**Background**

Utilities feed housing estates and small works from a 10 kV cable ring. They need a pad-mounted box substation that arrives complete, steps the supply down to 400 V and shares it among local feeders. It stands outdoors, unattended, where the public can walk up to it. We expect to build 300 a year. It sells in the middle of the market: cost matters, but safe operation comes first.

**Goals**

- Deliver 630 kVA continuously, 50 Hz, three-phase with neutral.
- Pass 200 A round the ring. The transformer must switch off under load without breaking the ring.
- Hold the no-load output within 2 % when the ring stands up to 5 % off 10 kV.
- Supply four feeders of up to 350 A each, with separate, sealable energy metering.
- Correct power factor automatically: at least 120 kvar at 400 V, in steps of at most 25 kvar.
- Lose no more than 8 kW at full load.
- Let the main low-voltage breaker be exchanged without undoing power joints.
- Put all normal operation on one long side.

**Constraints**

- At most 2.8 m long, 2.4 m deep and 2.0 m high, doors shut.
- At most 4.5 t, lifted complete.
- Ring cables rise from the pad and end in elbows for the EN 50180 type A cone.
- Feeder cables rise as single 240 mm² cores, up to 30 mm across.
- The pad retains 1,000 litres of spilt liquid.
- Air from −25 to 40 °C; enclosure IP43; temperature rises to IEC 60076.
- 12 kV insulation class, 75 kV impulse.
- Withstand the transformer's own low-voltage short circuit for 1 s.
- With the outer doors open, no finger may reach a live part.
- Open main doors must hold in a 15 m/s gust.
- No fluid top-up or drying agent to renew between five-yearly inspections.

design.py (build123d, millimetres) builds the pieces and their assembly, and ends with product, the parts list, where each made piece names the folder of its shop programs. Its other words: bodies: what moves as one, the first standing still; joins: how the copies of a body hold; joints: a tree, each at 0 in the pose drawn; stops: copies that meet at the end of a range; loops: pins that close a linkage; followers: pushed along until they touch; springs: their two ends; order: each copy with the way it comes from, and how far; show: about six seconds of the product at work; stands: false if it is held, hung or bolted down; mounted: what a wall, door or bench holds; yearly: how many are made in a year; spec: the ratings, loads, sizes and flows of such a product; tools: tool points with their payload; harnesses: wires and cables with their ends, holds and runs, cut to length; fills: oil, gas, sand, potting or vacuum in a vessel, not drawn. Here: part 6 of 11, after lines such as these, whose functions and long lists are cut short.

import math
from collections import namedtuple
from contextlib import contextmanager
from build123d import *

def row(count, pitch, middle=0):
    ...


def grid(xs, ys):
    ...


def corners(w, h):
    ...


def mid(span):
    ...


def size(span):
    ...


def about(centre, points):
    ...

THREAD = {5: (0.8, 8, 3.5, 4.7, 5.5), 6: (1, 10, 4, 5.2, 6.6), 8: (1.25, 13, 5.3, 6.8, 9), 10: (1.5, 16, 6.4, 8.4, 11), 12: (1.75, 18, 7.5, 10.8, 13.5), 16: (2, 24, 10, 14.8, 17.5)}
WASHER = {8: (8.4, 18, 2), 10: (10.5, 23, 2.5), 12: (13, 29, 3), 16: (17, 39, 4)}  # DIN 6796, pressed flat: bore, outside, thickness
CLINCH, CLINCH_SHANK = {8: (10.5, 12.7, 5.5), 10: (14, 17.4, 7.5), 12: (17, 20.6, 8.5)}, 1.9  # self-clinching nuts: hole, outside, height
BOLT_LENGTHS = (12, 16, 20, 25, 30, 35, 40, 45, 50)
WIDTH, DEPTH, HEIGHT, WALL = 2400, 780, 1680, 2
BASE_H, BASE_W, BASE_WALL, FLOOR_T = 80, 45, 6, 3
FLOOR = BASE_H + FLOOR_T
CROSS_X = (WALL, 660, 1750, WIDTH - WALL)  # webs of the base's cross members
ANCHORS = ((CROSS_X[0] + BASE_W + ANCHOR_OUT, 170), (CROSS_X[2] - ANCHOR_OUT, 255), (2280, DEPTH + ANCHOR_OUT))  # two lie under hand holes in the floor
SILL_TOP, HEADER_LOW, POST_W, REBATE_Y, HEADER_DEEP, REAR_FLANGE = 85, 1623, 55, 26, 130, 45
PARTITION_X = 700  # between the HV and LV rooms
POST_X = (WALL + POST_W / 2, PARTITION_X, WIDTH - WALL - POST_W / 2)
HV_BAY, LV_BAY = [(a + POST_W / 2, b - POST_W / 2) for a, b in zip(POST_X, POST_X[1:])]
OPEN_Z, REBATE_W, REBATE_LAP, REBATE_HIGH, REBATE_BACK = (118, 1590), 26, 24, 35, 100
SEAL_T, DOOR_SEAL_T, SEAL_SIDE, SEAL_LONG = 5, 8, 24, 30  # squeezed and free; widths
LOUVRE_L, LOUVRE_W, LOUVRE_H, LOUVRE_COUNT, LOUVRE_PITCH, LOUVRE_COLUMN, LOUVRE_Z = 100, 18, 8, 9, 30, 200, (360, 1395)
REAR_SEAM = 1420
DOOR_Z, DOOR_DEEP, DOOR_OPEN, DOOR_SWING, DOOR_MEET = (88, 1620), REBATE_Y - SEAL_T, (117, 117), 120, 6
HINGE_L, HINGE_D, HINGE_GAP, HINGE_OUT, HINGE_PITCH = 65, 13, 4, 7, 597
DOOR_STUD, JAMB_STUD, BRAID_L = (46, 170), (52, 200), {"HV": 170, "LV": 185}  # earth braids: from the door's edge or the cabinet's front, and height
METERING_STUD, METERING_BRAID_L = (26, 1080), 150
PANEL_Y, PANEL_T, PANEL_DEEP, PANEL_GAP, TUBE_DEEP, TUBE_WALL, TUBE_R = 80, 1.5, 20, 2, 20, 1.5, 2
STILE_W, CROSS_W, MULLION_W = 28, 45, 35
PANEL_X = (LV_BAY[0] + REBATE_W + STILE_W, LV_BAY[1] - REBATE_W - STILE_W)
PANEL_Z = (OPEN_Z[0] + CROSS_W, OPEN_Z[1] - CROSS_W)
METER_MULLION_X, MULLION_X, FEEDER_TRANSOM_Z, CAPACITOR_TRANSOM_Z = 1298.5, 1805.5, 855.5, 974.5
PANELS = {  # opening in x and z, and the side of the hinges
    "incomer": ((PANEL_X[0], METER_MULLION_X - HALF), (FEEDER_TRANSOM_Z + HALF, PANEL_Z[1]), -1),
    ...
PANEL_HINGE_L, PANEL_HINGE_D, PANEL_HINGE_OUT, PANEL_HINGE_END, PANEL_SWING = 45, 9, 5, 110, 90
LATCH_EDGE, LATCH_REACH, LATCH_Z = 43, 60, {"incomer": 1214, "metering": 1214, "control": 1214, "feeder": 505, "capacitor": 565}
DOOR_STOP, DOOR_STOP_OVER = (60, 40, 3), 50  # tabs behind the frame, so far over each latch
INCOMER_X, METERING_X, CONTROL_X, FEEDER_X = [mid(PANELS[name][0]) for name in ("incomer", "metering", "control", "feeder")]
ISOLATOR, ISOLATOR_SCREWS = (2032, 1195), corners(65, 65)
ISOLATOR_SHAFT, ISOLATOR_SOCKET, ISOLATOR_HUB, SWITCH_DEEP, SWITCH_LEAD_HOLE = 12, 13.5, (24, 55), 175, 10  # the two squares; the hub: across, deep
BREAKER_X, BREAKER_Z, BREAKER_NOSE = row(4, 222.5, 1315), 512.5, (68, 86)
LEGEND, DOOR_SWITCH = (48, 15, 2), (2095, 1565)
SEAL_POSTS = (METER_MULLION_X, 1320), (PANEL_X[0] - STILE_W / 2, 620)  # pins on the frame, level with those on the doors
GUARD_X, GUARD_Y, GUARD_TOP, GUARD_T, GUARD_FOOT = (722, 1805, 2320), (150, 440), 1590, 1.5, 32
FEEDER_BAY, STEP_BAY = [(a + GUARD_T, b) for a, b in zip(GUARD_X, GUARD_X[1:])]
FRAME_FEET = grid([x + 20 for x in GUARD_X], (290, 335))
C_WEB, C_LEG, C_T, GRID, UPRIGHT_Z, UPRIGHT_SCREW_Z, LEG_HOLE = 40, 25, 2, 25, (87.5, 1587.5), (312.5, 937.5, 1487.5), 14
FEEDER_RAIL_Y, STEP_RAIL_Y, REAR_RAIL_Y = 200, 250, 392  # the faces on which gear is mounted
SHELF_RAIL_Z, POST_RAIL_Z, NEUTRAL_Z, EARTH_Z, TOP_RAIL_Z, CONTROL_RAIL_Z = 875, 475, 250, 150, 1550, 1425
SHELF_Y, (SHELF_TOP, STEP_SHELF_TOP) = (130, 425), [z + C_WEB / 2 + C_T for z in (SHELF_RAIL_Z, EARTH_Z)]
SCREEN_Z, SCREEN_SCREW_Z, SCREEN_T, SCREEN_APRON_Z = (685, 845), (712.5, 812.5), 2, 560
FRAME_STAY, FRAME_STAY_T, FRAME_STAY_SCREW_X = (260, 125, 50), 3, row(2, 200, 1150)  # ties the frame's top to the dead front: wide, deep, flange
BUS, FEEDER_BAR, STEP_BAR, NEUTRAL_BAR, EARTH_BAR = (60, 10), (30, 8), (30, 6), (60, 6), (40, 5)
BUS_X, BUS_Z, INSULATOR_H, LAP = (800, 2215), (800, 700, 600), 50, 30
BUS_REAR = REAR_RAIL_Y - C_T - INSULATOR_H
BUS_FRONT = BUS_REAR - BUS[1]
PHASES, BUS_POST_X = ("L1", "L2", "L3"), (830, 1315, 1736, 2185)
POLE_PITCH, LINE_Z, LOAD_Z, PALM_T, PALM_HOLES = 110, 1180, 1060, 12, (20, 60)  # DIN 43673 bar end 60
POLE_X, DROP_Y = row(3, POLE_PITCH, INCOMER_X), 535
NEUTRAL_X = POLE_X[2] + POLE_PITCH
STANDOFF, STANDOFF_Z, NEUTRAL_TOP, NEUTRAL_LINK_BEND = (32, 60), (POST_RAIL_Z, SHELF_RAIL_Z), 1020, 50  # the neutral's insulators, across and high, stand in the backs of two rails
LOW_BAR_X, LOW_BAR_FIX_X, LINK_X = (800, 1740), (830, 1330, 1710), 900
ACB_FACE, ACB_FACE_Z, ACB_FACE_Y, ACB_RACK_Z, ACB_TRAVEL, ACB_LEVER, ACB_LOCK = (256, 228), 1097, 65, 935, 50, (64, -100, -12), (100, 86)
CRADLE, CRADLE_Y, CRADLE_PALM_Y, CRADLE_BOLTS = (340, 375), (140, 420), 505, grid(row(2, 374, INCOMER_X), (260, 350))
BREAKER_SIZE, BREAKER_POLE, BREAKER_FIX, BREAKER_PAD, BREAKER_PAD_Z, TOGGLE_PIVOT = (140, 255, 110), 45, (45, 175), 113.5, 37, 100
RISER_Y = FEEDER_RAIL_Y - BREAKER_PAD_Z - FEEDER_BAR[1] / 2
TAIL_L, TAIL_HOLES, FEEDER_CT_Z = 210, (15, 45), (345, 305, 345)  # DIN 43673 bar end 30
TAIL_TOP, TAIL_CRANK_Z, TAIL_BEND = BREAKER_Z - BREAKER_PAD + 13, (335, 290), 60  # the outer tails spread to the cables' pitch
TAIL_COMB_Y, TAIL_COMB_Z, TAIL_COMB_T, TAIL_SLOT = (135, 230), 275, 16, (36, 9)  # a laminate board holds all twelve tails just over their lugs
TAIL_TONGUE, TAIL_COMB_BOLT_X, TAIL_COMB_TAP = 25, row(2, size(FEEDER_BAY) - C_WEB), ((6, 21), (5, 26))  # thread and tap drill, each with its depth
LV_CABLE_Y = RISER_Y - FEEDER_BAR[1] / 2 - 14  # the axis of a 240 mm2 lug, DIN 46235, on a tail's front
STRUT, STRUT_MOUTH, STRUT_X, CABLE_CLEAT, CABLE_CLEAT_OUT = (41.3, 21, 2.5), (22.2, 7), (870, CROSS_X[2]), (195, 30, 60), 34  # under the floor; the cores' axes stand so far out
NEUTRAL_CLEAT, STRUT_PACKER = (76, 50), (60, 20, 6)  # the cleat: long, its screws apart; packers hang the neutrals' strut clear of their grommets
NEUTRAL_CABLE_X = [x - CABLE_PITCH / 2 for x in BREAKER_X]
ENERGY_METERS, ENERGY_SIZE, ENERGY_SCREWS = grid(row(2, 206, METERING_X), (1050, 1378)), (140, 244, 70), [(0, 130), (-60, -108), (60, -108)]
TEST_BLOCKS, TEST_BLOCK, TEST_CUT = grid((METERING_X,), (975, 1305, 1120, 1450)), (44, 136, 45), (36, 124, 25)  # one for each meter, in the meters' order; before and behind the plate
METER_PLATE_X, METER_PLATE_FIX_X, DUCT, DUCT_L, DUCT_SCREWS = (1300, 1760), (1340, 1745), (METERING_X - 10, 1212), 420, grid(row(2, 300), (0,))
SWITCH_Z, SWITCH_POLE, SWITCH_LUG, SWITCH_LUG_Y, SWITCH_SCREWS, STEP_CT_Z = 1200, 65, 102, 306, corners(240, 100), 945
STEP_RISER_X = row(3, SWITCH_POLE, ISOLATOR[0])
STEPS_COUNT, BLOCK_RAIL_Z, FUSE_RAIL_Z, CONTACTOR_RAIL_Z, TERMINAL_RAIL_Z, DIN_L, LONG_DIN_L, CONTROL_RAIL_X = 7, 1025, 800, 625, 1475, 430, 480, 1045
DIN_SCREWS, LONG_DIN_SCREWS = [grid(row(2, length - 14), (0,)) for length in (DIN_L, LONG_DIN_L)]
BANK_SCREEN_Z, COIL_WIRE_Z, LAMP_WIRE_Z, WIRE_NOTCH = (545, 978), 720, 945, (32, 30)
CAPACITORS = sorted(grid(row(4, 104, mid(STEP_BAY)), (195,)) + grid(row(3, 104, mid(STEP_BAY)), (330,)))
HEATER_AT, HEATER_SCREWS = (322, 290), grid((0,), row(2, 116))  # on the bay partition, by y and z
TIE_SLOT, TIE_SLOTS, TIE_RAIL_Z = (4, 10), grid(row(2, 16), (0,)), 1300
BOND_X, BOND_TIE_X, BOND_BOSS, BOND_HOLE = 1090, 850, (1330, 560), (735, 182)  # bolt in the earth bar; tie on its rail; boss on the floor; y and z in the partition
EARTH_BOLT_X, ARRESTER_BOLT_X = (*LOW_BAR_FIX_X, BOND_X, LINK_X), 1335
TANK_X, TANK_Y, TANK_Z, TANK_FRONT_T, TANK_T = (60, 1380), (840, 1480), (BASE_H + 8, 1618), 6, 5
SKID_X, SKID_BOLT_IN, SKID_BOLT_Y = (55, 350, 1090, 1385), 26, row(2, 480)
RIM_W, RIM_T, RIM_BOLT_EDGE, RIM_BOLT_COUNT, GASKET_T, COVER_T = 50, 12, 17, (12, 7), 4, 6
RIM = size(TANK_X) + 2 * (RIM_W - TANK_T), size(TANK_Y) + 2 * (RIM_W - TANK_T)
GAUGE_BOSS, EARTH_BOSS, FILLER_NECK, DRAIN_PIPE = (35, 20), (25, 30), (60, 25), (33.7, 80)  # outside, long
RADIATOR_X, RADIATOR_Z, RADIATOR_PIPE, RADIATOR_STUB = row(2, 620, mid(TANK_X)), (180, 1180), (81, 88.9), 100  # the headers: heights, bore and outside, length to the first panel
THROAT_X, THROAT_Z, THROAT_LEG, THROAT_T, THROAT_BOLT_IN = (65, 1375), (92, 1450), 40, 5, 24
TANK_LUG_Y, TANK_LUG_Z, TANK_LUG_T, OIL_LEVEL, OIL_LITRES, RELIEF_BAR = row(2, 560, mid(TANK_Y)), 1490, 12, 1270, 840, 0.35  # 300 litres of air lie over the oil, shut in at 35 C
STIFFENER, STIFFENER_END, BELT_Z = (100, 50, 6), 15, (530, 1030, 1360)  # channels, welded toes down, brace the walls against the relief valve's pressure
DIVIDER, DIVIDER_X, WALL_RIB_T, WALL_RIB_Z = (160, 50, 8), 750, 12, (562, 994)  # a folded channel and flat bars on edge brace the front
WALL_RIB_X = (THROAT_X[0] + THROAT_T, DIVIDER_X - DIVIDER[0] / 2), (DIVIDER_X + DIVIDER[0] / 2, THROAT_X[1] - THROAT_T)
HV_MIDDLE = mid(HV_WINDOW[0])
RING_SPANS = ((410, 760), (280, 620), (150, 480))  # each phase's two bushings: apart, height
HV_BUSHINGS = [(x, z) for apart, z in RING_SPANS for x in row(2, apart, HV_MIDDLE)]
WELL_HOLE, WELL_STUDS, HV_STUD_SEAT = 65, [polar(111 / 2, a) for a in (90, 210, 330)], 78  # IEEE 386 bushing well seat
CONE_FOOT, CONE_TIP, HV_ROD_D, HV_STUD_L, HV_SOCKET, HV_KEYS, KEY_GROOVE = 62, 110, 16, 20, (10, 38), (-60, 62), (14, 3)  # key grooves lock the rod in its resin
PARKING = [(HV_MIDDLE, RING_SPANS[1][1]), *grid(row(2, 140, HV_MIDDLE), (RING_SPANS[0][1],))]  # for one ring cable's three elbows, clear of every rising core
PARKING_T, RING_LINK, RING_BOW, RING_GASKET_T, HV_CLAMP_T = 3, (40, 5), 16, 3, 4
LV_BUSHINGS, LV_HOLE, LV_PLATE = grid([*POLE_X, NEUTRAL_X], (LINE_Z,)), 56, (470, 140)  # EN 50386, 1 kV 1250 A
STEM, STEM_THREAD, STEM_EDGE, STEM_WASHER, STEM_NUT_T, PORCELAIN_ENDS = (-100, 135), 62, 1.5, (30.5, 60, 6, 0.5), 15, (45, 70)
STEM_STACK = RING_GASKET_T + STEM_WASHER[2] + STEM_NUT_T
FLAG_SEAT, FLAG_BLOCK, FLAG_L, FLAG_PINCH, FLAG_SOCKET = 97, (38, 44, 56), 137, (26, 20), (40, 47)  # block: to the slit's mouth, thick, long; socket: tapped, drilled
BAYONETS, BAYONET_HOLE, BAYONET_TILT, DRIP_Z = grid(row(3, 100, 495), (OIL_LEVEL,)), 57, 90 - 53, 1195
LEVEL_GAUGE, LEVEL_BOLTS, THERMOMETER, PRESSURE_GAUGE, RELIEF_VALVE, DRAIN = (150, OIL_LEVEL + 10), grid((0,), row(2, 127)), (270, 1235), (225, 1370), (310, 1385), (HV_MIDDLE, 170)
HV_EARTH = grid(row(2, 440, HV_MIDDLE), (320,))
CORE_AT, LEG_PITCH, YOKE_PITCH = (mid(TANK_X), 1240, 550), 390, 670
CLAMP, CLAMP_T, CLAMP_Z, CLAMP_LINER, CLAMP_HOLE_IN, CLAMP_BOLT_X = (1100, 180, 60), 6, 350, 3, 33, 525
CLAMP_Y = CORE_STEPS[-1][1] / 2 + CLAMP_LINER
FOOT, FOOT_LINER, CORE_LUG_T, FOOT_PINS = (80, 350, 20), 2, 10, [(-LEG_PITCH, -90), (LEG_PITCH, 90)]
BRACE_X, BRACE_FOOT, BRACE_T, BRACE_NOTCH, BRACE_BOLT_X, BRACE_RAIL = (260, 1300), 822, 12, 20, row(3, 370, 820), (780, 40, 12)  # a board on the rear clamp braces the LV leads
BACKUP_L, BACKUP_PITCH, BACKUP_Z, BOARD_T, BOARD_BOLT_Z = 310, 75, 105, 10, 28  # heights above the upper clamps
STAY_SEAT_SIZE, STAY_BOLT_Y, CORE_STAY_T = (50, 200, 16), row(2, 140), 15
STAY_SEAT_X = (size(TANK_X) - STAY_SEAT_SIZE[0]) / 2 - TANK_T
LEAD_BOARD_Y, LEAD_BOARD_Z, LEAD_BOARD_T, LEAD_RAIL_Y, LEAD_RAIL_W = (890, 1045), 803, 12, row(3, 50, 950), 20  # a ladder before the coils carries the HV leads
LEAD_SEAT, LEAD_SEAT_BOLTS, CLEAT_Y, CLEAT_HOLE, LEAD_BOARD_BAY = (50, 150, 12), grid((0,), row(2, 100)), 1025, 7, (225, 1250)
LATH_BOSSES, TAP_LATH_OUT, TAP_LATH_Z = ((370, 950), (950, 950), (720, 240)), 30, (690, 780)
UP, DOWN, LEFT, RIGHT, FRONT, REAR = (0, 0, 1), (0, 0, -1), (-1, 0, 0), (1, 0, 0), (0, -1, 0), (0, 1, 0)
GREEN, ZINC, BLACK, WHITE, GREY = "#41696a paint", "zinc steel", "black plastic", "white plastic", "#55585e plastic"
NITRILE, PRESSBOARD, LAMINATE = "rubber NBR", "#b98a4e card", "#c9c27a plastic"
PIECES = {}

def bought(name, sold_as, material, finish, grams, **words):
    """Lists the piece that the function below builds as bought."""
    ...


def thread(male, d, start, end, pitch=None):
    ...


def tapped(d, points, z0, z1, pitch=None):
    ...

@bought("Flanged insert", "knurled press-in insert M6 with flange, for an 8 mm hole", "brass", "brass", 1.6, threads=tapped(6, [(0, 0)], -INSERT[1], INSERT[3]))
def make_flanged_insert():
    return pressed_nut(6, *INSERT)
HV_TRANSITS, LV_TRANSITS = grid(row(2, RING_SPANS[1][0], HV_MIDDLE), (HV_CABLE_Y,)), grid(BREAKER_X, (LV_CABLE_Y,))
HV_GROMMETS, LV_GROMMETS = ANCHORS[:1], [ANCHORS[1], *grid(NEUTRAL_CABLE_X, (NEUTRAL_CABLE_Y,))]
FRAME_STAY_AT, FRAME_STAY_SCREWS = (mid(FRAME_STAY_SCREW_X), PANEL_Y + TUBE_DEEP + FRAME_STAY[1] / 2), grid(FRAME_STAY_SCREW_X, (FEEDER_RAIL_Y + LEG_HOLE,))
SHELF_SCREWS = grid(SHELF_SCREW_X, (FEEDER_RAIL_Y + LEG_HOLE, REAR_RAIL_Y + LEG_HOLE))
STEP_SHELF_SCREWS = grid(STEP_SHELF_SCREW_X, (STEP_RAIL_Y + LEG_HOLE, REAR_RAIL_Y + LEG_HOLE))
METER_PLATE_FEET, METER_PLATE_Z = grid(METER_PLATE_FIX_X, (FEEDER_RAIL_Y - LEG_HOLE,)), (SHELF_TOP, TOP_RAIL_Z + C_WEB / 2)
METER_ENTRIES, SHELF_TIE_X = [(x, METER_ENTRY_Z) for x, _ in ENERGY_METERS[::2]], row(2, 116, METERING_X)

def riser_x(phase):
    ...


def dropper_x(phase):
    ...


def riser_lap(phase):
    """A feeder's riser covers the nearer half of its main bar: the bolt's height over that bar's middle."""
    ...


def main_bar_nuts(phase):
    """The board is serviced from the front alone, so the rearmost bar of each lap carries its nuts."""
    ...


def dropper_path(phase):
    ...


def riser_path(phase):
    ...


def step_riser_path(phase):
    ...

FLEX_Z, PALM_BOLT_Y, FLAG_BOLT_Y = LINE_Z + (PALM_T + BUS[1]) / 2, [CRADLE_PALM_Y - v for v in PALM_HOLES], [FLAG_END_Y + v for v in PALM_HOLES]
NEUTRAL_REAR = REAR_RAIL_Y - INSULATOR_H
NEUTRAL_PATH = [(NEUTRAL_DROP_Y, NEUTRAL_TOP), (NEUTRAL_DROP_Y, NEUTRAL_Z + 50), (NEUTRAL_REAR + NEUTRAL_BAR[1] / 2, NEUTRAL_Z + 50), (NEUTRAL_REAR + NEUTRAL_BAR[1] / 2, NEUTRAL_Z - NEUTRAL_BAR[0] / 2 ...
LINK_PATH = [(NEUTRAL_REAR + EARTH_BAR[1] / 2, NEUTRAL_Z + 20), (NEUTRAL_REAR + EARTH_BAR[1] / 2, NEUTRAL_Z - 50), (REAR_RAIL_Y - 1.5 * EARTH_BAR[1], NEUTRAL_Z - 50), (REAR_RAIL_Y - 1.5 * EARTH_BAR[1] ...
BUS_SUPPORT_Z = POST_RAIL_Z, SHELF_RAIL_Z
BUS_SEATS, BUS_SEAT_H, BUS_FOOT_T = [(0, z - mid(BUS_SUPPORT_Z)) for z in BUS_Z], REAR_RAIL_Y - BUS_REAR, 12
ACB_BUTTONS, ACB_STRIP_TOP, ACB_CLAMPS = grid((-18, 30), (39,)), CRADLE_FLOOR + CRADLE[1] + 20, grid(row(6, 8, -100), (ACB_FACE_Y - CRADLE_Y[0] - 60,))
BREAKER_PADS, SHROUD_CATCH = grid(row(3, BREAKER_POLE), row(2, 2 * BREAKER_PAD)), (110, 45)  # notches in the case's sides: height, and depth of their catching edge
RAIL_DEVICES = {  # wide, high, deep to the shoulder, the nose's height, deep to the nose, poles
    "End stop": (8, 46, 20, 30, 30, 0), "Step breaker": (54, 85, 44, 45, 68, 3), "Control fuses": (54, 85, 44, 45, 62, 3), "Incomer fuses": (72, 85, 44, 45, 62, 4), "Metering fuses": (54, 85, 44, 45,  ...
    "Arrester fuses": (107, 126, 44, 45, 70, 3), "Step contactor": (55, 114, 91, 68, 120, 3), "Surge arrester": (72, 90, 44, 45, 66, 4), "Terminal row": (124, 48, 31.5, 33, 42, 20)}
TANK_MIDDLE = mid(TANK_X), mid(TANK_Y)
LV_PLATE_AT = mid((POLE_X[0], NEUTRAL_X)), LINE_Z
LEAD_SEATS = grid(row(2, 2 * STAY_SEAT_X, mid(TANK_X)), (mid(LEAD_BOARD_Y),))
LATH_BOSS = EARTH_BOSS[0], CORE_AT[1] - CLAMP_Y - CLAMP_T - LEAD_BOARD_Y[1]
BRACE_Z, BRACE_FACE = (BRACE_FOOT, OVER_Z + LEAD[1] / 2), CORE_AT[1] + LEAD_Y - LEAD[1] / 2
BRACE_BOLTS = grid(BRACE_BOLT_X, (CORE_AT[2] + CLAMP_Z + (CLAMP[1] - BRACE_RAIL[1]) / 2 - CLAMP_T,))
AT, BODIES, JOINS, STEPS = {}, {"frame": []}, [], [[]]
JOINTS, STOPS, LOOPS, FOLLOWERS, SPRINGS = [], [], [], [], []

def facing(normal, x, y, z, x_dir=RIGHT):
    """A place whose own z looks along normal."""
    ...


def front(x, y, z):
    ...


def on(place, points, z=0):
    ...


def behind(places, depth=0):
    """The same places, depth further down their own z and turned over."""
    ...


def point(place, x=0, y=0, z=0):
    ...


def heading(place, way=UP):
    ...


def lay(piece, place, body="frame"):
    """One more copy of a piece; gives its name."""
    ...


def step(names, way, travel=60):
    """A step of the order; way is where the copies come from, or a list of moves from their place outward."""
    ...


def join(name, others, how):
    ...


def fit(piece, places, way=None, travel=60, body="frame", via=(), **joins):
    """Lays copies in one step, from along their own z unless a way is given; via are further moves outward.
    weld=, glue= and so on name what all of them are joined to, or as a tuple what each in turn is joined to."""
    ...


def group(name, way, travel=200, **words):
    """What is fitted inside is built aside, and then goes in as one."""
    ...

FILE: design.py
def bolts(d, length, places, body="frame", via=()):
    PIECES[f"Bolt M{d}x{length}"] = {"bought": f"ISO4017 M{d}x{length}"}
    return fit(f"Bolt M{d}x{length}", places, travel=length + 2, body=body, via=via)


def nuts(d, places, body="frame", travel=None, via=()):
    PIECES[f"Nut M{d}"] = {"bought": f"ISO4032 M{d}"}
    return fit(f"Nut M{d}", places, travel=travel or 2.5 * d, body=body, via=via)


def washer_bolts(d, length, places, travel=None, via=()):
    name, t = f"Washer bolt M{d}x{length}", WASHER[d][2]
    bought(name, f"hexagon bolt M{d}x{length} 8.8 with captive conical spring washer, DIN 6900-5", "steel", ZINC, round(0.017 * d ** 3 + 0.005 * d ** 2 * length), threads=[thread(True, d, (0, 0, 0), (0, 0, t - length))])
    return fit(name, places, travel=travel or length + 2, via=via)


def washer_nuts(d, places, via=()):
    name, t = f"Washer nut M{d}", WASHER[d][2]
    bought(name, f"hexagon nut M{d} with captive conical spring washer", "steel", ZINC, round(0.017 * d ** 3), threads=tapped(d, [(0, 0)], t, t + THREAD[d][3]))
    return fit(name, places, travel=2.5 * d, via=via)


def bolted(d, grip, places, washer=True, via=(), nut_via=()):
    """Bolts through a grip, with their nuts."""
    least = grip + (WASHER[d][2] if washer else 0) + THREAD[d][3] + THREAD[d][0]
    bolts(d, min(length for length in BOLT_LENGTHS if length >= least), places, via=via)
    (washer_nuts if washer else nuts)(d, behind(places, grip), via=nut_via)


def fit_clinched(piece, place, d, seats, way, travel=60):
    """A piece goes in with its self-clinching nuts, which are pressed into it first."""
    name, (hole, outside, high) = f"Clinch nut M{d}", CLINCH[d]
    bought(name, f"self-clinching nut M{d} for a {hole:g} mm hole", "steel", ZINC, round(0.0045 * outside ** 2 * high), threads=tapped(d, [(0, 0)], -CLINCH_SHANK, high))
    with group(f"{piece} with nuts", way, travel):
        carrier = fit(piece, place)
        fit(name, seats, travel=12, press=carrier)


def into_clinch_nuts(d, grip, places, via=()):
    least = WASHER[d][2] + grip + CLINCH[d][2] + THREAD[d][0]
    washer_bolts(d, min(length for length in BOLT_LENGTHS if length >= least), places, via=via)


def screws(d, length, places, body="frame", travel=None, via=()):
    PIECES[f"Tapping screw {d}x{length}"] = {"bought": f"TAPPING {d}x{length}"}
    return fit(f"Tapping screw {d}x{length}", places, travel=travel or length + 2, body=body, via=via)


def joint(name, parent, place, axis, span, kind="hinge", **words):
    """A joint through the origin of place, along one of its own axes; the body that it moves has the same name."""
    JOINTS.append({"name": name, "type": kind, "on": parent, "moves": name, "at": point(place), "axis": heading(place, axis), **({"range": span} if span else {}), **words})


def copies(name, piece):
    return [place * piece for place in AT[name]]


# ---- The base and the cabinet are one MIG weldment, coated after welding
beams = [fit("Base beam", Pos(WIDTH / 2, WALL, 0)), None]
crosses = fit("Base cross member", [Pos(x, (DEPTH + WALL) / 2, 0) * Rot(0, 0, 90 if x == CROSS_X[-1] else -90) for x in CROSS_X], UP, 100, weld=beams[0])
beams[1] = fit("Base beam", Pos(WIDTH / 2, DEPTH, 0) * Rot(0, 0, 180), REAR, weld=crosses)
skids = fit("Tank skid", [Pos(x, mid((DEPTH, TANK_Y[1])), 0) * Rot(0, 0, 90 if x < mid(TANK_X) else -90) for x in SKID_X], REAR, weld=beams[1])
fit("Base tail beam", Pos(mid(TANK_X), TANK_Y[1], 0), REAR, weld=skids)
anchor_lugs = fit("Anchor lug", [Pos(*at) * Rot(0, 0, turn) for at, turn in zip(ANCHORS, (-90, 90, 0))], travel=100, weld=(crosses[0], crosses[2], beams[1]))
floors = [fit(name, Pos(mid(span), mid((5, DEPTH)), BASE_H), weld=beams) for name, span in (("HV floor", (WALL, PARTITION_X)), ("LV floor", (PARTITION_X, WIDTH - WALL)))]
strut_face = front(0, LV_CABLE_Y + CABLE_CLEAT_OUT, BASE_H - STRUT[0] / 2)
cleat_strut = fit("Cleat strut", strut_face * Pos(mid(STRUT_X), 0), DOWN, 100, weld=[floors[1], crosses[2]])
neutral_strut_y = NEUTRAL_REAR - NEUTRAL_BAR[1] - 14 + CABLE_CLEAT_OUT  # the lugs lie on the neutral bar's front
neutral_strut_face = front(0, neutral_strut_y, BASE_H - STRUT_PACKER[2] - STRUT[0] / 2)
packer_seats = grid([mid(pair) for pair in zip(NEUTRAL_CABLE_X, NEUTRAL_CABLE_X[1:])], (neutral_strut_y + STRUT[1] / 2,))
packers = fit("Strut packer", on(Pos(0, 0, BASE_H - STRUT_PACKER[2]), packer_seats), DOWN, 100, weld=floors[1])
neutral_strut = fit("Cleat strut", neutral_strut_face * Pos(mid(STRUT_X), 0), DOWN, 100, weld=[*packers, crosses[2]])
fit("Floor stud", behind(on(Pos(0, 0, BASE_H), FRAME_FEET)), weld=floors[1])
ends = [fit("End wall", facing(way, x, DEPTH / 2, HEIGHT / 2, along), weld=cross) for way, x, along, cross in ((LEFT, 0, FRONT, crosses[0]), (RIGHT, WIDTH, REAR, crosses[-1]))]
partition = fit("Room partition", facing(RIGHT, PARTITION_X, mid((REBATE_Y + WALL, DEPTH - 2 * WALL)), mid((FLOOR, HEIGHT - WALL)), REAR), UP, weld=floors[0])
rears = [fit(name, facing(REAR, mid(span), DEPTH, mid((FLOOR, HEIGHT)), LEFT), weld=[end, floors[1]]) for name, span, end in (("Rear wall at tank", (WALL, REAR_SEAM), ends[0]), ("Rear wall", (REAR_SEAM, WIDTH - WALL), ends[1]))]
join(rears[0], [rears[1], partition, floors[0]], "weld")
rebates, jambs = {}, {}
with group("door frame", FRONT):
    sill = fit("Sill", front(WIDTH / 2, 0, SILL_TOP / 2), weld=beams[0])
    posts = fit("Door post", [front(x, 0, mid(DOOR_Z)) for x in POST_X], weld=([sill, ends[0]], sill, [sill, ends[1]]))
    header = fit("Header", front(WIDTH / 2, 0, mid((HEADER_LOW, HEIGHT))), UP, weld=[*posts, *ends, partition])
    for bay, lower, upper, sides in ((HV_BAY, "HV rebate", "HV rebate", posts[:2]), (LV_BAY, "LV sill rebate", "LV head rebate", posts[1:])):
        rebates[bay] = (fit(lower, front(mid(bay), REBATE_Y, OPEN_Z[0] - REBATE_HIGH / 2), REAR, 150, weld=[sill, *sides]),
                        fit(upper, front(mid(bay), REBATE_Y, OPEN_Z[1] + REBATE_HIGH / 2) * Rot(0, 0, 180), REAR, 150, weld=[header, *sides]))
        inward = (REBATE_W - REBATE_LAP) / 2
        places = [front(x, REBATE_Y, mid(OPEN_Z)) * Rot(0, 0, turn) for x, turn in ((bay[0] + inward, -90), (bay[1] - inward, 90))]
        jambs[bay] = fit("Jamb rebate", places, REAR, 150, weld=tuple([post, *rebates[bay]] for post in sides))

board = front(0, PANEL_Y, 0)
upright = Rot(0, 0, 90)
frame_stiles = fit("Front frame stile", [board * Pos(x, mid(OPEN_Z)) * upright for x in (PANEL_X[0] - STILE_W / 2, PANEL_X[1] + STILE_W / 2)], travel=120, weld=tuple([jamb, *rebates[LV_BAY]] for jamb in jambs[LV_BAY]))
frame_foot = fit("Front frame foot", board * Pos(mid(PANEL_X), PANEL_Z[0] - CROSS_W / 2), travel=120, weld=[*frame_stiles, rebates[LV_BAY][0]])
frame_head = fit("Front frame head", board * Pos(mid(PANEL_X), PANEL_Z[1] + CROSS_W / 2), travel=120, weld=[*frame_stiles, rebates[LV_BAY][1]])
mullion = fit("Mullion", board * Pos(MULLION_X, mid(PANEL_Z)) * upright, travel=120, weld=[frame_foot, frame_head])
transom = fit("Feeder transom", board * Pos(FEEDER_X, FEEDER_TRANSOM_Z), travel=120, weld=[frame_stiles[0], mullion])
fit("Capacitor transom", board * Pos(CONTROL_X, CAPACITOR_TRANSOM_Z), travel=120, weld=[frame_stiles[1], mullion])
short_mullion = fit("Short mullion", board * Pos(METER_MULLION_X, mid(PANELS["incomer"][1])) * upright, travel=120, weld=[transom, frame_head])
fit("Sealing pin", on(board, SEAL_POSTS), weld=(short_mullion, frame_stiles[0]))
frame_back = board * Pos(0, DOOR_STOP_OVER, -TUBE_DEEP - DOOR_STOP[2])
DOOR_STOPS = dict.fromkeys(("incomer", "metering"), fit("Door stop", frame_back * Pos(METER_MULLION_X, LATCH_Z["metering"]), REAR, weld=short_mullion))
for panel, tube in (("control", mullion), ("feeder", frame_stiles[0]), ("capacitor", mullion)):
    DOOR_STOPS[panel] = fit("Door stop", frame_back * Pos(PANELS[panel][0][0], LATCH_Z[panel]) * upright, REAR, weld=tube)
fit("Frame stay", facing(DOWN, *FRAME_STAY_AT, TOP_RAIL_Z - C_WEB / 2 - FRAME_STAY_T, LEFT), REAR, weld=frame_head)

OUTER_DOORS = (("HV door", "HV", HV_BAY, -1, 0), ("left door", "LV", LV_BAY, -1, DOOR_OPEN[0]), ("right door", "LV", LV_BAY, 1, DOOR_OPEN[1]))


def hinge_axis(bay, side):
    return Pos(bay[side > 0] - side * HINGE_GAP / 2, -HINGE_OUT, mid(DOOR_Z))


def panel_hinges(xs, zs, side):
    return [Pos(xs[side > 0] - side * PANEL_GAP / 2, PANEL_Y - PANEL_HINGE_OUT, z) for z in row(2, size(zs) - 2 * PANEL_HINGE_END, mid(zs))]


def fit_earth_stud(at, sheet, body="frame"):
    stud = fit("Earth stud", at, body=body, weld=sheet)
    nuts(6, [at * Pos(0, 0, 2)], body)  # the ring terminal lies under it
    return stud, at * Pos(0, 0, 1)


PINS, JAMB_EARTH = {}, {}
for door, room, bay, side, _ in OUTER_DOORS:
    PINS[door] = fit("Door hinge pin half", [hinge_axis(bay, side) * Pos(0, 0, z) for z in row(3, HINGE_PITCH)], FRONT, weld=posts[(room == "LV") + (side > 0)])
    JAMB_EARTH[door] = fit_earth_stud(facing((-side, 0, 0), bay[side > 0] - side * REBATE_W, *JAMB_STUD, REAR), jambs[bay][side > 0])
for (panel, opening), post in zip(PANELS.items(), (frame_stiles[0], mullion, frame_stiles[1], mullion, frame_stiles[1])):
    PINS[f"{panel} door"] = fit("Panel hinge pin half", panel_hinges(*opening), FRONT, 120, weld=post)

JAMB_EARTH["metering door"] = fit_earth_stud(facing(REAR, MULLION_X, PANEL_Y + TUBE_DEEP, METERING_STUD[1]), mullion)
fit("Earth boss", Pos(*BOND_BOSS, FLOOR), weld=floors[1])
washer_bolts(10, 20, [Pos(*BOND_BOSS, FLOOR + EARTH_BOSS[1])])
earth_grommet = fit("Earth grommet", facing(RIGHT, PARTITION_X, *BOND_HOLE, REAR), snap=partition)
fit("Switch grommet", behind(on(board, [DOOR_SWITCH]), TUBE_DEEP), snap=frame_head)
for plate, grommets, transits in zip(floors, (HV_GROMMETS, LV_GROMMETS), (HV_TRANSITS, LV_TRANSITS)):
    fit("Cable grommet", on(Pos(0, 0, BASE_H), grommets), snap=plate)
    fit("Cable transit", on(Pos(0, 0, BASE_H), transits), snap=plate)
for x in BREAKER_X[::-1]:
    fit("Cable cleat", strut_face * Pos(x, 0), [(STRUT_X[0] - 55 - x, 0, 0), (0, 0, -100)], clamp=cleat_strut)
for x in NEUTRAL_CABLE_X[::-1]:
    fit("Neutral cleat", neutral_strut_face * Pos(x, 0), [(STRUT_X[0] - 55 - x, 0, 0), (0, 0, -100)], clamp=neutral_strut)
for end, at in zip(ends, AT["End wall"]):
    fit("Vent mesh", behind(on(at, [(0, z - HEIGHT / 2) for z in LOUVRE_Z]), WALL), via=[(0, 40, 0), (0, 0, HEIGHT)], glue=end)

# ---- The LV frame is built on the bench and lowered in behind the dead front
BETWEEN_POLES, OVER_RAILS = [(60, 0, 0)], [(0, 0, 25), (0, -400, 0)]


def screw_rails(bay, y, heights):
    screws(6.3, 16, on(front(0, y - C_T, 0), grid(row(2, size(bay) - C_WEB, mid(bay)), heights)), travel=45)


def fit_rails(piece, bay, y, heights):
    fit(piece, [front(mid(bay), y, z) for z in heights], REAR, 12)
    screw_rails(bay, y, heights)


def fit_insulators(piece, seats):
    fit(piece, seats)
    bolts(10, 16, behind(seats, C_T))


def fit_bus_supports(xs):
    face = front(0, REAR_RAIL_Y, 0)
    fit("Bus support", on(face, grid(xs, (mid(BUS_SUPPORT_Z),))))
    screws(6.3, 25, on(face, grid(xs, BUS_SUPPORT_Z), BUS_FOOT_T))


def bolt_laps(phase, points, before, after=0, via=()):
    """Bolts through a main bar and the bars that lie before and behind it."""
    into_clinch_nuts(10, before + BUS[1] + after, on(front(0, BUS_FRONT - before, BUS_Z[phase]), points), via)


def screw_uprights(way, x, ys):
    screws(6.3, 16, [facing(way, x + GUARD_T * (way == RIGHT), y - LEG_HOLE, z, UP) for y, z in grid(ys, UPRIGHT_SCREW_Z)])


def fit_din_row(name, at, devices, piece="DIN rail", holes=DIN_SCREWS):
    devices = ["End stop", *devices, "End stop"]
    x = -sum(RAIL_DEVICES[device][0] for device in devices) / 2
    with group(name, FRONT, 300):
        hat = fit(piece, at)
        for device in devices:
            place, x = at * Pos(x + RAIL_DEVICES[device][0] / 2, 0), x + RAIL_DEVICES[device][0]
            fit(device, place, RIGHT, LONG_DIN_L + 20, **({"clamp": hat} if device == "End stop" else {}))
    screws(4.2, 13, on(at, holes, 1))


with group("LV frame", [(0, 0, 19), (0, 170, 0), (0, 0, 1700)]):
    guard_at = [facing(LEFT, x, mid(GUARD_Y), mid((FLOOR, GUARD_TOP)), FRONT) for x in GUARD_X]
    for bay, face_y in ((FEEDER_BAY, FEEDER_RAIL_Y), (STEP_BAY, STEP_RAIL_Y)):
        with group(f"bay at {bay[0]:g}", RIGHT):
            fit("Upright", [facing(REAR, x, y, mid(UPRIGHT_Z), LEFT) for x, y in grid(row(2, size(bay) - C_WEB, mid(bay)), (face_y, REAR_RAIL_Y))])
            if bay == FEEDER_BAY:
                fit_rails("Shelf rail", bay, REAR_RAIL_Y, [POST_RAIL_Z, SHELF_RAIL_Z])
                fit_bus_supports(BUS_POST_X[:3])
                fit_insulators("Neutral insulator", [facing(REAR, NEUTRAL_X, REAR_RAIL_Y + C_T, z) for z in STANDOFF_Z])
                fit_clinched("Earth rail", front(mid(bay), REAR_RAIL_Y, EARTH_Z), 10, behind(on(front(0, REAR_RAIL_Y, EARTH_Z), grid(EARTH_BOLT_X, (0,))), C_T), REAR, 12)
                screw_rails(bay, REAR_RAIL_Y, [EARTH_Z])
                fit_rails("Bar rail", bay, REAR_RAIL_Y, [NEUTRAL_Z])
                fit_insulators("Bus insulator", on(front(0, REAR_RAIL_Y, 0), grid(LOW_BAR_FIX_X, (NEUTRAL_Z,))))
                fit_rails("Breaker rail", bay, face_y, row(2, BREAKER_FIX[1], BREAKER_Z))
                fit_rails("Shelf rail", bay, face_y, [SHELF_RAIL_Z])
                fit_rails("Top rail", bay, face_y, [TOP_RAIL_Z])
                fit_rails("Top rail", bay, REAR_RAIL_Y, [CONTROL_RAIL_Z])
                fit_rails("Tie rail", bay, REAR_RAIL_Y, [TIE_RAIL_Z])
                fit_clinched("Breaker shelf", Pos(mid(bay), mid(SHELF_Y), SHELF_TOP), 8, behind(on(Pos(0, 0, SHELF_TOP), CRADLE_BOLTS), C_T), OVER_RAILS)
                screws(6.3, 16, on(Pos(0, 0, SHELF_TOP), SHELF_SCREWS))
            else:
                fit_rails("Step rail", bay, face_y, [EARTH_Z])
                fit_rails("Step rail", bay, REAR_RAIL_Y, [EARTH_Z, TERMINAL_RAIL_Z])
                fit_rails("Switch rail", bay, REAR_RAIL_Y, [POST_RAIL_Z, SHELF_RAIL_Z, *[SWITCH_Z + v for _, v in SWITCH_SCREWS[:2]]])
                fit_bus_supports(BUS_POST_X[3:])
                fit_clinched("Capacitor shelf", Pos(mid(bay), mid(SHELF_Y), STEP_SHELF_TOP), 12, behind(on(Pos(0, 0, STEP_SHELF_TOP), CAPACITORS), C_T), OVER_RAILS)
                screws(6.3, 16, on(Pos(0, 0, STEP_SHELF_TOP), STEP_SHELF_SCREWS))
        if bay == FEEDER_BAY:
            fit("Side guard", guard_at[0])
            fit("Bay partition", guard_at[1], RIGHT)
    heater_at = facing(RIGHT, STEP_BAY[0], *HEATER_AT, REAR)
    fit("Heater", heater_at, via=[(0, 200, 0)])
    screws(4.2, 9.5, on(heater_at, HEATER_SCREWS, 2))
    fit("Capacitor", on(Pos(0, 0, STEP_SHELF_TOP), CAPACITORS), [(0, 0, 24), (0, -400, 0)])  # each is screwed in by its can, from above
    screw_uprights(LEFT, GUARD_X[0], (FEEDER_RAIL_Y, REAR_RAIL_Y))
    screw_uprights(RIGHT, GUARD_X[1], (FEEDER_RAIL_Y,))
    screw_uprights(LEFT, GUARD_X[1], (STEP_RAIL_Y,))
    bolts(5, 12, [facing(LEFT, GUARD_X[1] - C_T, REAR_RAIL_Y - LEG_HOLE, z + GRID, UP) for z in UPRIGHT_SCREW_Z])

    for phase, name in enumerate(PHASES):
        seats = behind(on(front(0, BUS_REAR, BUS_Z[phase]), main_bar_nuts(phase)))
        fit_clinched(f"Main bar {name}", front(mid(BUS_X), BUS_REAR, BUS_Z[phase]), 10, seats, [(0, -10, 0), (1700, 0, 0)])
    bolts(10, 25, on(front(0, BUS_FRONT, 0), grid(BUS_POST_X, BUS_Z)), via=[(0, 0, -40)])
    neutral_face, earth_face = front(0, NEUTRAL_REAR - NEUTRAL_BAR[1], NEUTRAL_Z), front(0, REAR_RAIL_Y - EARTH_BAR[1], EARTH_Z)
    fit("Earth bar", front(mid(LOW_BAR_X), REAR_RAIL_Y, EARTH_Z))
    into_clinch_nuts(10, EARTH_BAR[1] + C_T, on(earth_face, grid([*LOW_BAR_FIX_X, BOND_X], (0,))))
    fit_clinched("Neutral earth link", Pos(LINK_X, *LINK_PATH[0]), 10, [facing(REAR, LINK_X, NEUTRAL_REAR + EARTH_BAR[1], NEUTRAL_Z)], FRONT)
    into_clinch_nuts(10, 2 * EARTH_BAR[1] + C_T, on(earth_face, [(LINK_X, 0)], EARTH_BAR[1]))
    fit("Neutral bar", front(mid(LOW_BAR_X), NEUTRAL_REAR, NEUTRAL_Z))
    bolts(10, 20, on(neutral_face, grid(LOW_BAR_FIX_X, (0,))))
    into_clinch_nuts(10, NEUTRAL_BAR[1] + EARTH_BAR[1], on(neutral_face, [(LINK_X, 0)]))

    acb = front(INCOMER_X, ACB_FACE_Y, ACB_FACE_Z)
    cradle, breaker = lay("Breaker cradle", acb), lay("Air breaker", acb, "air breaker")
    buttons = [lay(piece, at, "air breaker") for piece, at in zip(("Breaker off button", "Breaker on button"), on(acb, ACB_BUTTONS))]
    lever = lay("Charging lever", acb * Pos(*ACB_LEVER), "charging lever")
    step([cradle, lay("Cradle palms", acb), breaker, lay("Trip unit", acb, "air breaker"), *buttons, lever], FRONT, 500)
    into_clinch_nuts(8, 4 + C_T, on(Pos(0, 0, SHELF_TOP + 4), CRADLE_BOLTS))
    joint("air breaker", "frame", acb, UP, [0, ACB_TRAVEL], "slide", holds_by=[cradle, breaker])
    joint("charging lever", "air breaker", acb * Pos(*ACB_LEVER), RIGHT, [0, 60], holds_by=[breaker, lever])

    for k, at in enumerate(on(front(0, FEEDER_RAIL_Y, BREAKER_Z), grid(BREAKER_X, (0,))), 1):
        pivot = at * Pos(0, 0, TOGGLE_PIVOT) * Rot(-15, 0, 0)
        parts = [lay("Feeder breaker", at), lay("Feeder toggle", pivot, f"feeder {k}")]
        step(parts, FRONT, 150)
        PIECES["Cap screw M5x35"] = {"bought": "ISO4762 M5x35"}
        fit("Cap screw M5x35", on(at, corners(*BREAKER_FIX), 30), travel=130)
        joint(f"feeder {k}", "frame", pivot, RIGHT, [0, 30], holds_by=parts)

    switch_at = front(ISOLATOR[0], REAR_RAIL_Y, SWITCH_Z)
    shaft_at = front(ISOLATOR[0], REAR_RAIL_Y - SWITCH_DEEP, ISOLATOR[1])
    fuse_switch = [lay("Fuse switch", switch_at), lay("Isolator shaft", shaft_at, "isolator shaft")]
    step(fuse_switch, FRONT, 300)
    joint("isolator shaft", "frame", shaft_at, DOWN, [0, 90], holds_by=fuse_switch)
    screws(6.3, 16, on(switch_at, SWITCH_SCREWS, 3))
    for phase, name in enumerate(PHASES):
        fit(f"Feeder riser {name}", [Pos(x, *riser_path(phase)[0]) for x in riser_x(phase)], FRONT, via=[(0, 0, 90)] * (name == "L3") + [(0, -250, 0)])
        with group(f"capacitor riser {name}", FRONT, 250):
            path = step_riser_path(phase)
            bar = fit(f"Capacitor riser {name}", Pos(STEP_RISER_X[phase], *path[0]))
            fit("Capacitor CT", Pos(STEP_RISER_X[phase], path[-1][0], STEP_CT_Z), UP, 200, clamp=bar)
        bolt_laps(phase, main_bar_nuts(phase)[:-1], FEEDER_BAR[1])
        bolt_laps(phase, main_bar_nuts(phase)[-1:], STEP_BAR[1])
    for phase, name in enumerate(PHASES):
        seats = on(facing(REAR, POLE_X[phase], BUS_REAR + BUS[1], BUS_Z[phase]), corners(LAP, LAP))
        fit_clinched(f"Dropper {name}", Pos(POLE_X[phase], *dropper_path(phase)[0]), 10, seats, REAR, 250)
        for x, z in grid(dropper_x(phase), row(2, LAP)):
            bolt_laps(phase, [(x, z)], FEEDER_BAR[1] * (x in riser_x(phase) and z == riser_lap(phase)), BUS[1], [(0, -40, 0), (0, 0, -90)] if name == "L3" else [])
    washer_bolts(12, 40, behind(on(Pos(0, 0, LOAD_Z - PALM_T / 2), grid(POLE_X, PALM_BOLT_Y)), BUS[1]), via=[(POLE_PITCH / 2, 0, 0), (0, 250, 0)])  # the droppers to the breaker's load palms
    fit_clinched("Neutral dropper", Pos(NEUTRAL_X, *NEUTRAL_PATH[0]), 10, behind(on(neutral_face, grid((NEUTRAL_X,), row(2, LAP))), 2 * NEUTRAL_BAR[1]), [(0, 10, 0), (0, 0, 70), (0, 250, 0)])
    into_clinch_nuts(10, 2 * NEUTRAL_BAR[1], on(neutral_face, grid((NEUTRAL_X,), row(2, LAP))))
    bolts(10, 20, [seat * Pos(0, 0, STANDOFF[1] + NEUTRAL_BAR[1]) for seat in AT["Neutral insulator"]])
    for phase in (0, 2, 1):
        for x in riser_x(phase):
            with group(f"tail at {x:g}", DOWN, 40):
                at = front(x, RISER_Y, TAIL_TOP - TAIL_L / 2)
                tail = fit("Feeder tail", at * Pos(0, 0, -FEEDER_BAR[1] / 2)) if phase == 1 else fit("Spreader tail", at * Rot(0, 180 - 90 * phase, 0))
                fit("Feeder CT", Pos(x, RISER_Y, FEEDER_CT_Z[phase]), UP, 120, clamp=tail)
    washer_bolts(10, 20, on(front(0, RISER_Y - FEEDER_BAR[1] / 2, BREAKER_Z), [p for x in BREAKER_X for p in about((x, 0), BREAKER_PADS)]), 90)
    fit("Tail comb", Pos(mid(FEEDER_BAY), FEEDER_RAIL_Y, TAIL_COMB_Z - TAIL_COMB_T / 2), [(0, 0, -90), (0, -300, 0)])
    bolts(6, 20, [facing(REAR, mid(FEEDER_BAY) + x, FEEDER_RAIL_Y, TAIL_COMB_Z) for x in TAIL_COMB_BOLT_X], via=[(0, 30, 0), (0, 0, 1400)])
    washer_bolts(10, 25, on(front(0, SWITCH_LUG_Y - STEP_BAR[1], SWITCH_Z - SWITCH_LUG), grid(STEP_RISER_X, (0,))))
    washer_bolts(10, 20, on(front(0, SWITCH_LUG_Y, SWITCH_Z + SWITCH_LUG), grid(STEP_RISER_X, (0,))))
    fit("Bus screen", front(mid(FEEDER_BAY), FEEDER_RAIL_Y - C_LEG, mid(SCREEN_Z)), travel=150)
    screws(6.3, 38, on(front(0, FEEDER_RAIL_Y - C_LEG - SCREEN_T, 0), grid(row(2, size(FEEDER_BAY) - C_WEB, mid(FEEDER_BAY)), SCREEN_SCREW_Z)))
    fit("Terminal shroud", AT["Feeder breaker"][:], travel=120, snap=tuple(f"Feeder breaker-{k + 1}" for k in range(len(BREAKER_X))))

    fit("Lug shroud", switch_at, travel=200, snap=fuse_switch[0])
    fit_rails("Step rail", STEP_BAY, STEP_RAIL_Y, [CONTACTOR_RAIL_Z, FUSE_RAIL_Z, BLOCK_RAIL_Z])
    fit("Side guard", guard_at[2], RIGHT)
    screw_uprights(RIGHT, GUARD_X[2], (STEP_RAIL_Y, REAR_RAIL_Y))
    fit("Bank screen", front(mid(STEP_BAY), STEP_RAIL_Y, mid(BANK_SCREEN_Z)), travel=150)
    fit_din_row("contactor row", front(mid(STEP_BAY), STEP_RAIL_Y - SCREEN_T, CONTACTOR_RAIL_Z), ["Step contactor"] * STEPS_COUNT)
    fit_din_row("breaker row", front(mid(STEP_BAY), STEP_RAIL_Y - SCREEN_T, FUSE_RAIL_Z), ["Step breaker"] * STEPS_COUNT)
    block_at = front(mid(STEP_BAY), STEP_RAIL_Y, BLOCK_RAIL_Z)
    step([lay("Distribution block", block_at), lay("Distribution bars", block_at)], FRONT, 300)
    screws(4.2, 13, on(block_at, DIN_SCREWS, 3), travel=120)
    fit_din_row("terminal row", front(mid(STEP_BAY), REAR_RAIL_Y, TERMINAL_RAIL_Z), ["Control fuses", "Terminal row"])
    fit_din_row("control row", front(CONTROL_RAIL_X, REAR_RAIL_Y, CONTROL_RAIL_Z), ["Terminal row", "Incomer fuses", "Metering fuses", "Arrester fuses", "Surge arrester"], "Long DIN rail", LONG_DIN_SCREWS)
    bolted(8, C_T, [front(ARRESTER_BOLT_X, REAR_RAIL_Y, TIE_RAIL_Z)])

    fit("Meter plate", facing(REAR, mid(METER_PLATE_X), FEEDER_RAIL_Y, mid(METER_PLATE_Z), LEFT), FRONT, 150)
    plate_face = front(0, FEEDER_RAIL_Y - C_T, 0)
    fit("Wire grommet", on(plate_face, METER_ENTRIES), travel=150, snap="Meter plate-1")
    fit("Meter lamp", plate_face * Pos(mid(METER_PLATE_FIX_X), TOP_RAIL_Z), travel=150)
    screws(6.3, 16, on(plate_face, grid(METER_PLATE_FIX_X, (TOP_RAIL_Z,)), 2))
    screws(6.3, 16, on(Pos(0, 0, SHELF_TOP + C_T), METER_PLATE_FEET))
    fit("Test block", on(plate_face, TEST_BLOCKS), travel=150, snap="Meter plate-1")
    for at in on(plate_face, ENERGY_METERS):
        step([lay("Energy meter", at), lay("Energy meter face", at)], FRONT, 150)
        screws(4.2, 13, on(at, ENERGY_SCREWS, 4), travel=120)
    fit("Wire duct", plate_face * Pos(*DUCT), travel=150)
    screws(4.2, 9.5, on(plate_face * Pos(*DUCT), DUCT_SCREWS, 1.5), travel=120)
    fit("Wire duct lid", plate_face * Pos(*DUCT), travel=150)
    fit("Block cover", block_at, travel=100, snap="Distribution block-1")
for feet, via in ((FRAME_FEET[:4], [(35, 0, 0), (0, 250, 0)]), (FRAME_FEET[4:], [(0, 25, 0)])):
    washer_nuts(8, on(Pos(0, 0, FLOOR + GUARD_T), feet), via=via)
screws(6.3, 16, behind(on(Pos(0, 0, TOP_RAIL_Z - C_WEB / 2), FRAME_STAY_SCREWS), FRAME_STAY_T))

# ---- The transformer is built, filled and tested aside, then slid on its skids against the cabinet
wall, core, throat = front(0, TANK_Y[0], 0), Pos(*CORE_AT), facing(REAR, mid(THROAT_X), DEPTH + SEAL_T, mid(THROAT_Z))
PIECES.update({"Spindle seal": {"bought": "ORING 12x2.5", "material": NITRILE}, "Dowel pin": {"bought": "ISO2338 8x40"}})
clamp_top = CORE_AT[2] + CLAMP_Z + CLAMP[1] / 2
STAYS = [Pos(*CORE_AT[:2], clamp_top) * Rot(0, 0, a) * Pos(CLAMP_BOLT_X, 0) for a in (180, 0)]


def toes_on(normal, x, y, z, along):
    """The place of a stiffener whose middle lies over a point of a wall."""
    return facing(normal, x, y, z, along) * Pos(0, -STIFFENER[0] / 2, STIFFENER[1]) * Rot(-90, 0, 0)

def weld_tank():
    """MIG, tight against oil; coated outside after welding."""
    floor = fit("Tank floor", Pos(*TANK_MIDDLE, BASE_H))
    fit("Locating pin", on(Pos(*CORE_AT[:2], TANK_Z[0]), FOOT_PINS), weld=floor)
    shell = fit("Tank shell", facing(REAR, mid(TANK_X), TANK_Y[1], mid(TANK_Z), LEFT), UP, weld=floor)
    fit("Lead board seat", on(Pos(0, 0, LEAD_BOARD_Z - LEAD_SEAT[2]), LEAD_SEATS), travel=850, weld=shell)
    fit("Stay seat", on(Pos(*CORE_AT[:2], clamp_top - STAY_SEAT_SIZE[2]), grid(row(2, 2 * STAY_SEAT_X), (0,))), travel=750, weld=shell)
    face = fit("Tank front", wall * Pos(mid(TANK_X), mid(TANK_Z)), weld=[floor, shell])
    fit("LV bushing plate", wall * Pos(*LV_PLATE_AT, -TANK_FRONT_T), weld=face)
    fit("Rear stiffener", [toes_on(REAR, mid(TANK_X), TANK_Y[1], z, RIGHT) for z in BELT_Z], REAR, weld=shell)
    fit("Radiator", [facing(REAR, x, TANK_Y[1], mid(RADIATOR_Z), LEFT) for x in RADIATOR_X], weld=shell)
    rim = Pos(*TANK_MIDDLE, TANK_Z[1])
    bars = fit("Long rim bar", [rim * Rot(0, 0, a) * Pos(0, (RIM[1] - RIM_W) / 2) for a in (0, 180)], weld=(shell, face))
    bars = bars + fit("Short rim bar", [rim * Rot(0, 0, a) * Pos(0, (RIM[0] - RIM_W) / 2) for a in (90, 270)], weld=[shell, *bars])
    fit("Cover stop", rim * Pos(0, 0, RIM_T + GASKET_T / 2), weld=bars)
    for x, way, bar in zip(TANK_X, (LEFT, RIGHT), bars[2:]):
        fit("Tank lifting lug", [facing((0, -way[0], 0), x, y, TANK_LUG_Z, way) for y in TANK_LUG_Y], way, weld=[shell, bar])
        fit("Side stiffener", toes_on(way, x, mid(TANK_Y), mid(TANK_Z), UP), way, weld=shell)
    spine = fit("Throat divider", wall * Pos(DIVIDER_X, mid(THROAT_Z), DIVIDER[1]), weld=face)
    ribs = [fit(f"{room} wall rib", on(wall, grid((mid(span),), WALL_RIB_Z)), weld=[face, spine]) for room, span in zip(("HV", "LV"), WALL_RIB_X)]
    rails = fit("Throat rail", [throat * Rot(0, 0, a) * Pos(0, -size(THROAT_Z) / 2) for a in (0, 180)], FRONT, 100, weld=[face, spine])
    fit("Throat post", [throat * Rot(0, 0, a) * Pos(0, -size(THROAT_X) / 2) for a in (90, 270)], FRONT, 100, weld=tuple([face, *rails, *pair] for pair in ribs[::-1]))
    fit("Divider head", wall * Pos(DIVIDER_X, mid((THROAT_Z[1], TANK_Z[1])), DIVIDER[1]), weld=[face, rails[0], bars[1]])
    fit("Bushing stud", on(wall, [p for at in HV_BUSHINGS for p in about(at, WELL_STUDS)]), weld=face)
    fit("Gauge boss", on(wall, [THERMOMETER, PRESSURE_GAUGE, RELIEF_VALVE]), weld=face)
    fit("Earth boss", on(wall, HV_EARTH), weld=face)
    fit("Drain nipple", wall * Pos(*DRAIN), weld=face)
    fit("Parking stand", on(wall, PARKING, 22), weld=face)
    fit("Drip tray", facing(DOWN, BAYONETS[1][0], TANK_Y[0] - 55, DRIP_Z), FRONT, weld=face)


def fit_hv_bushings():
    for k, at in enumerate(on(wall, HV_BUSHINGS), 1):
        fit("HV bushing gasket", at)
        with group(f"HV bushing {k}", FRONT):
            parts = [lay("HV conductor", at), lay("HV bushing", at)]
            step(parts[:1], FRONT)
            fit("Contact socket", at * Pos(0, 0, CONE_TIP), solder=parts[0])
            step(parts[1:], FRONT, 220)
            join(parts[1], parts[0], "overmould")
        fit("HV bushing clamp", at * Pos(0, 0, 17), travel=120)
        nuts(10, on(at, WELL_STUDS, 21))
        fit("Bushing cap", at, press=parts[1])
    for name, (_, z) in zip(PHASES, RING_SPANS):
        fit(f"Ring link {name}", behind(on(wall, [(HV_MIDDLE, z)]), HV_STUD_SEAT))
    washer_nuts(10, behind(on(wall, HV_BUSHINGS), HV_STUD_SEAT + RING_LINK[1]))


def fit_lv_bushings():
    seats = on(wall, LV_BUSHINGS)
    fit("LV bushing gasket", seats)
    fit("LV outer porcelain", seats)
    fit("LV bushing gasket", behind(seats, TANK_FRONT_T))
    fit("LV inner porcelain", seats, REAR)
    fit("LV stem", seats, travel=220)
    for ends in (on(wall, LV_BUSHINGS, PORCELAIN_ENDS[1]), behind(seats, PORCELAIN_ENDS[0])):
        for piece, z in (("Stem gasket", 0), ("Stem washer", RING_GASKET_T), ("Thin nut M30", STEM_STACK - STEM_NUT_T)):
            fit(piece, [at * Pos(0, 0, z) for at in ends], travel=90)
    flags = on(wall, LV_BUSHINGS, FLAG_SEAT)
    fit("Bushing flag", flags)
    bolts(8, 40, [at * Pos(FLAG_PINCH[0], 22, FLAG_PINCH[1]) * Rot(-90, 0, 0) for at in flags])

def fit_tie_rods(length, grip, places, travel, via=()):
    PIECES[f"Tie rod M16x{length}"] = {"bought": f"ROD M16x{length}"}
    fit(f"Tie rod M16x{length}", [at * Pos(0, 0, (length - grip) / 2) for at in places], travel=travel)
    for seats in (places, behind(places, grip)):
        nuts(16, seats, travel=28, via=via)


def fit_clamps(z):
    places = [core * facing((0, -way, 0), 0, way * CLAMP_Y, z) for way in (-1, 1)]
    for at, y in zip(places, row(2, 2 * CLAMP_Y + CLAMP[2])):
        with group(f"clamp at {y:g}, {z:g}", UP, 900):
            clamp = fit("Core clamp", at)
            if z > 0:
                fit("Core lifting lug", [board_face(way) * Pos(way * y, 0, BOARD_T) for way in (-1, 1)], UP, weld=clamp)
            if y < 0:
                fit("Lead frame boss", on(front(0, LEAD_BOARD_Y[1], 0), [p for p in LATH_BOSSES if (p[1] > CORE_AT[2]) == (z > 0)], -LATH_BOSS[1]), weld=clamp)
            elif z > 0:
                fit("Brace rail", front(0, BRACE_FACE - BRACE_T, 0) * Pos(*BRACE_BOLTS[1]), REAR, weld=clamp)
            fit("Clamp liner", at, glue=clamp)
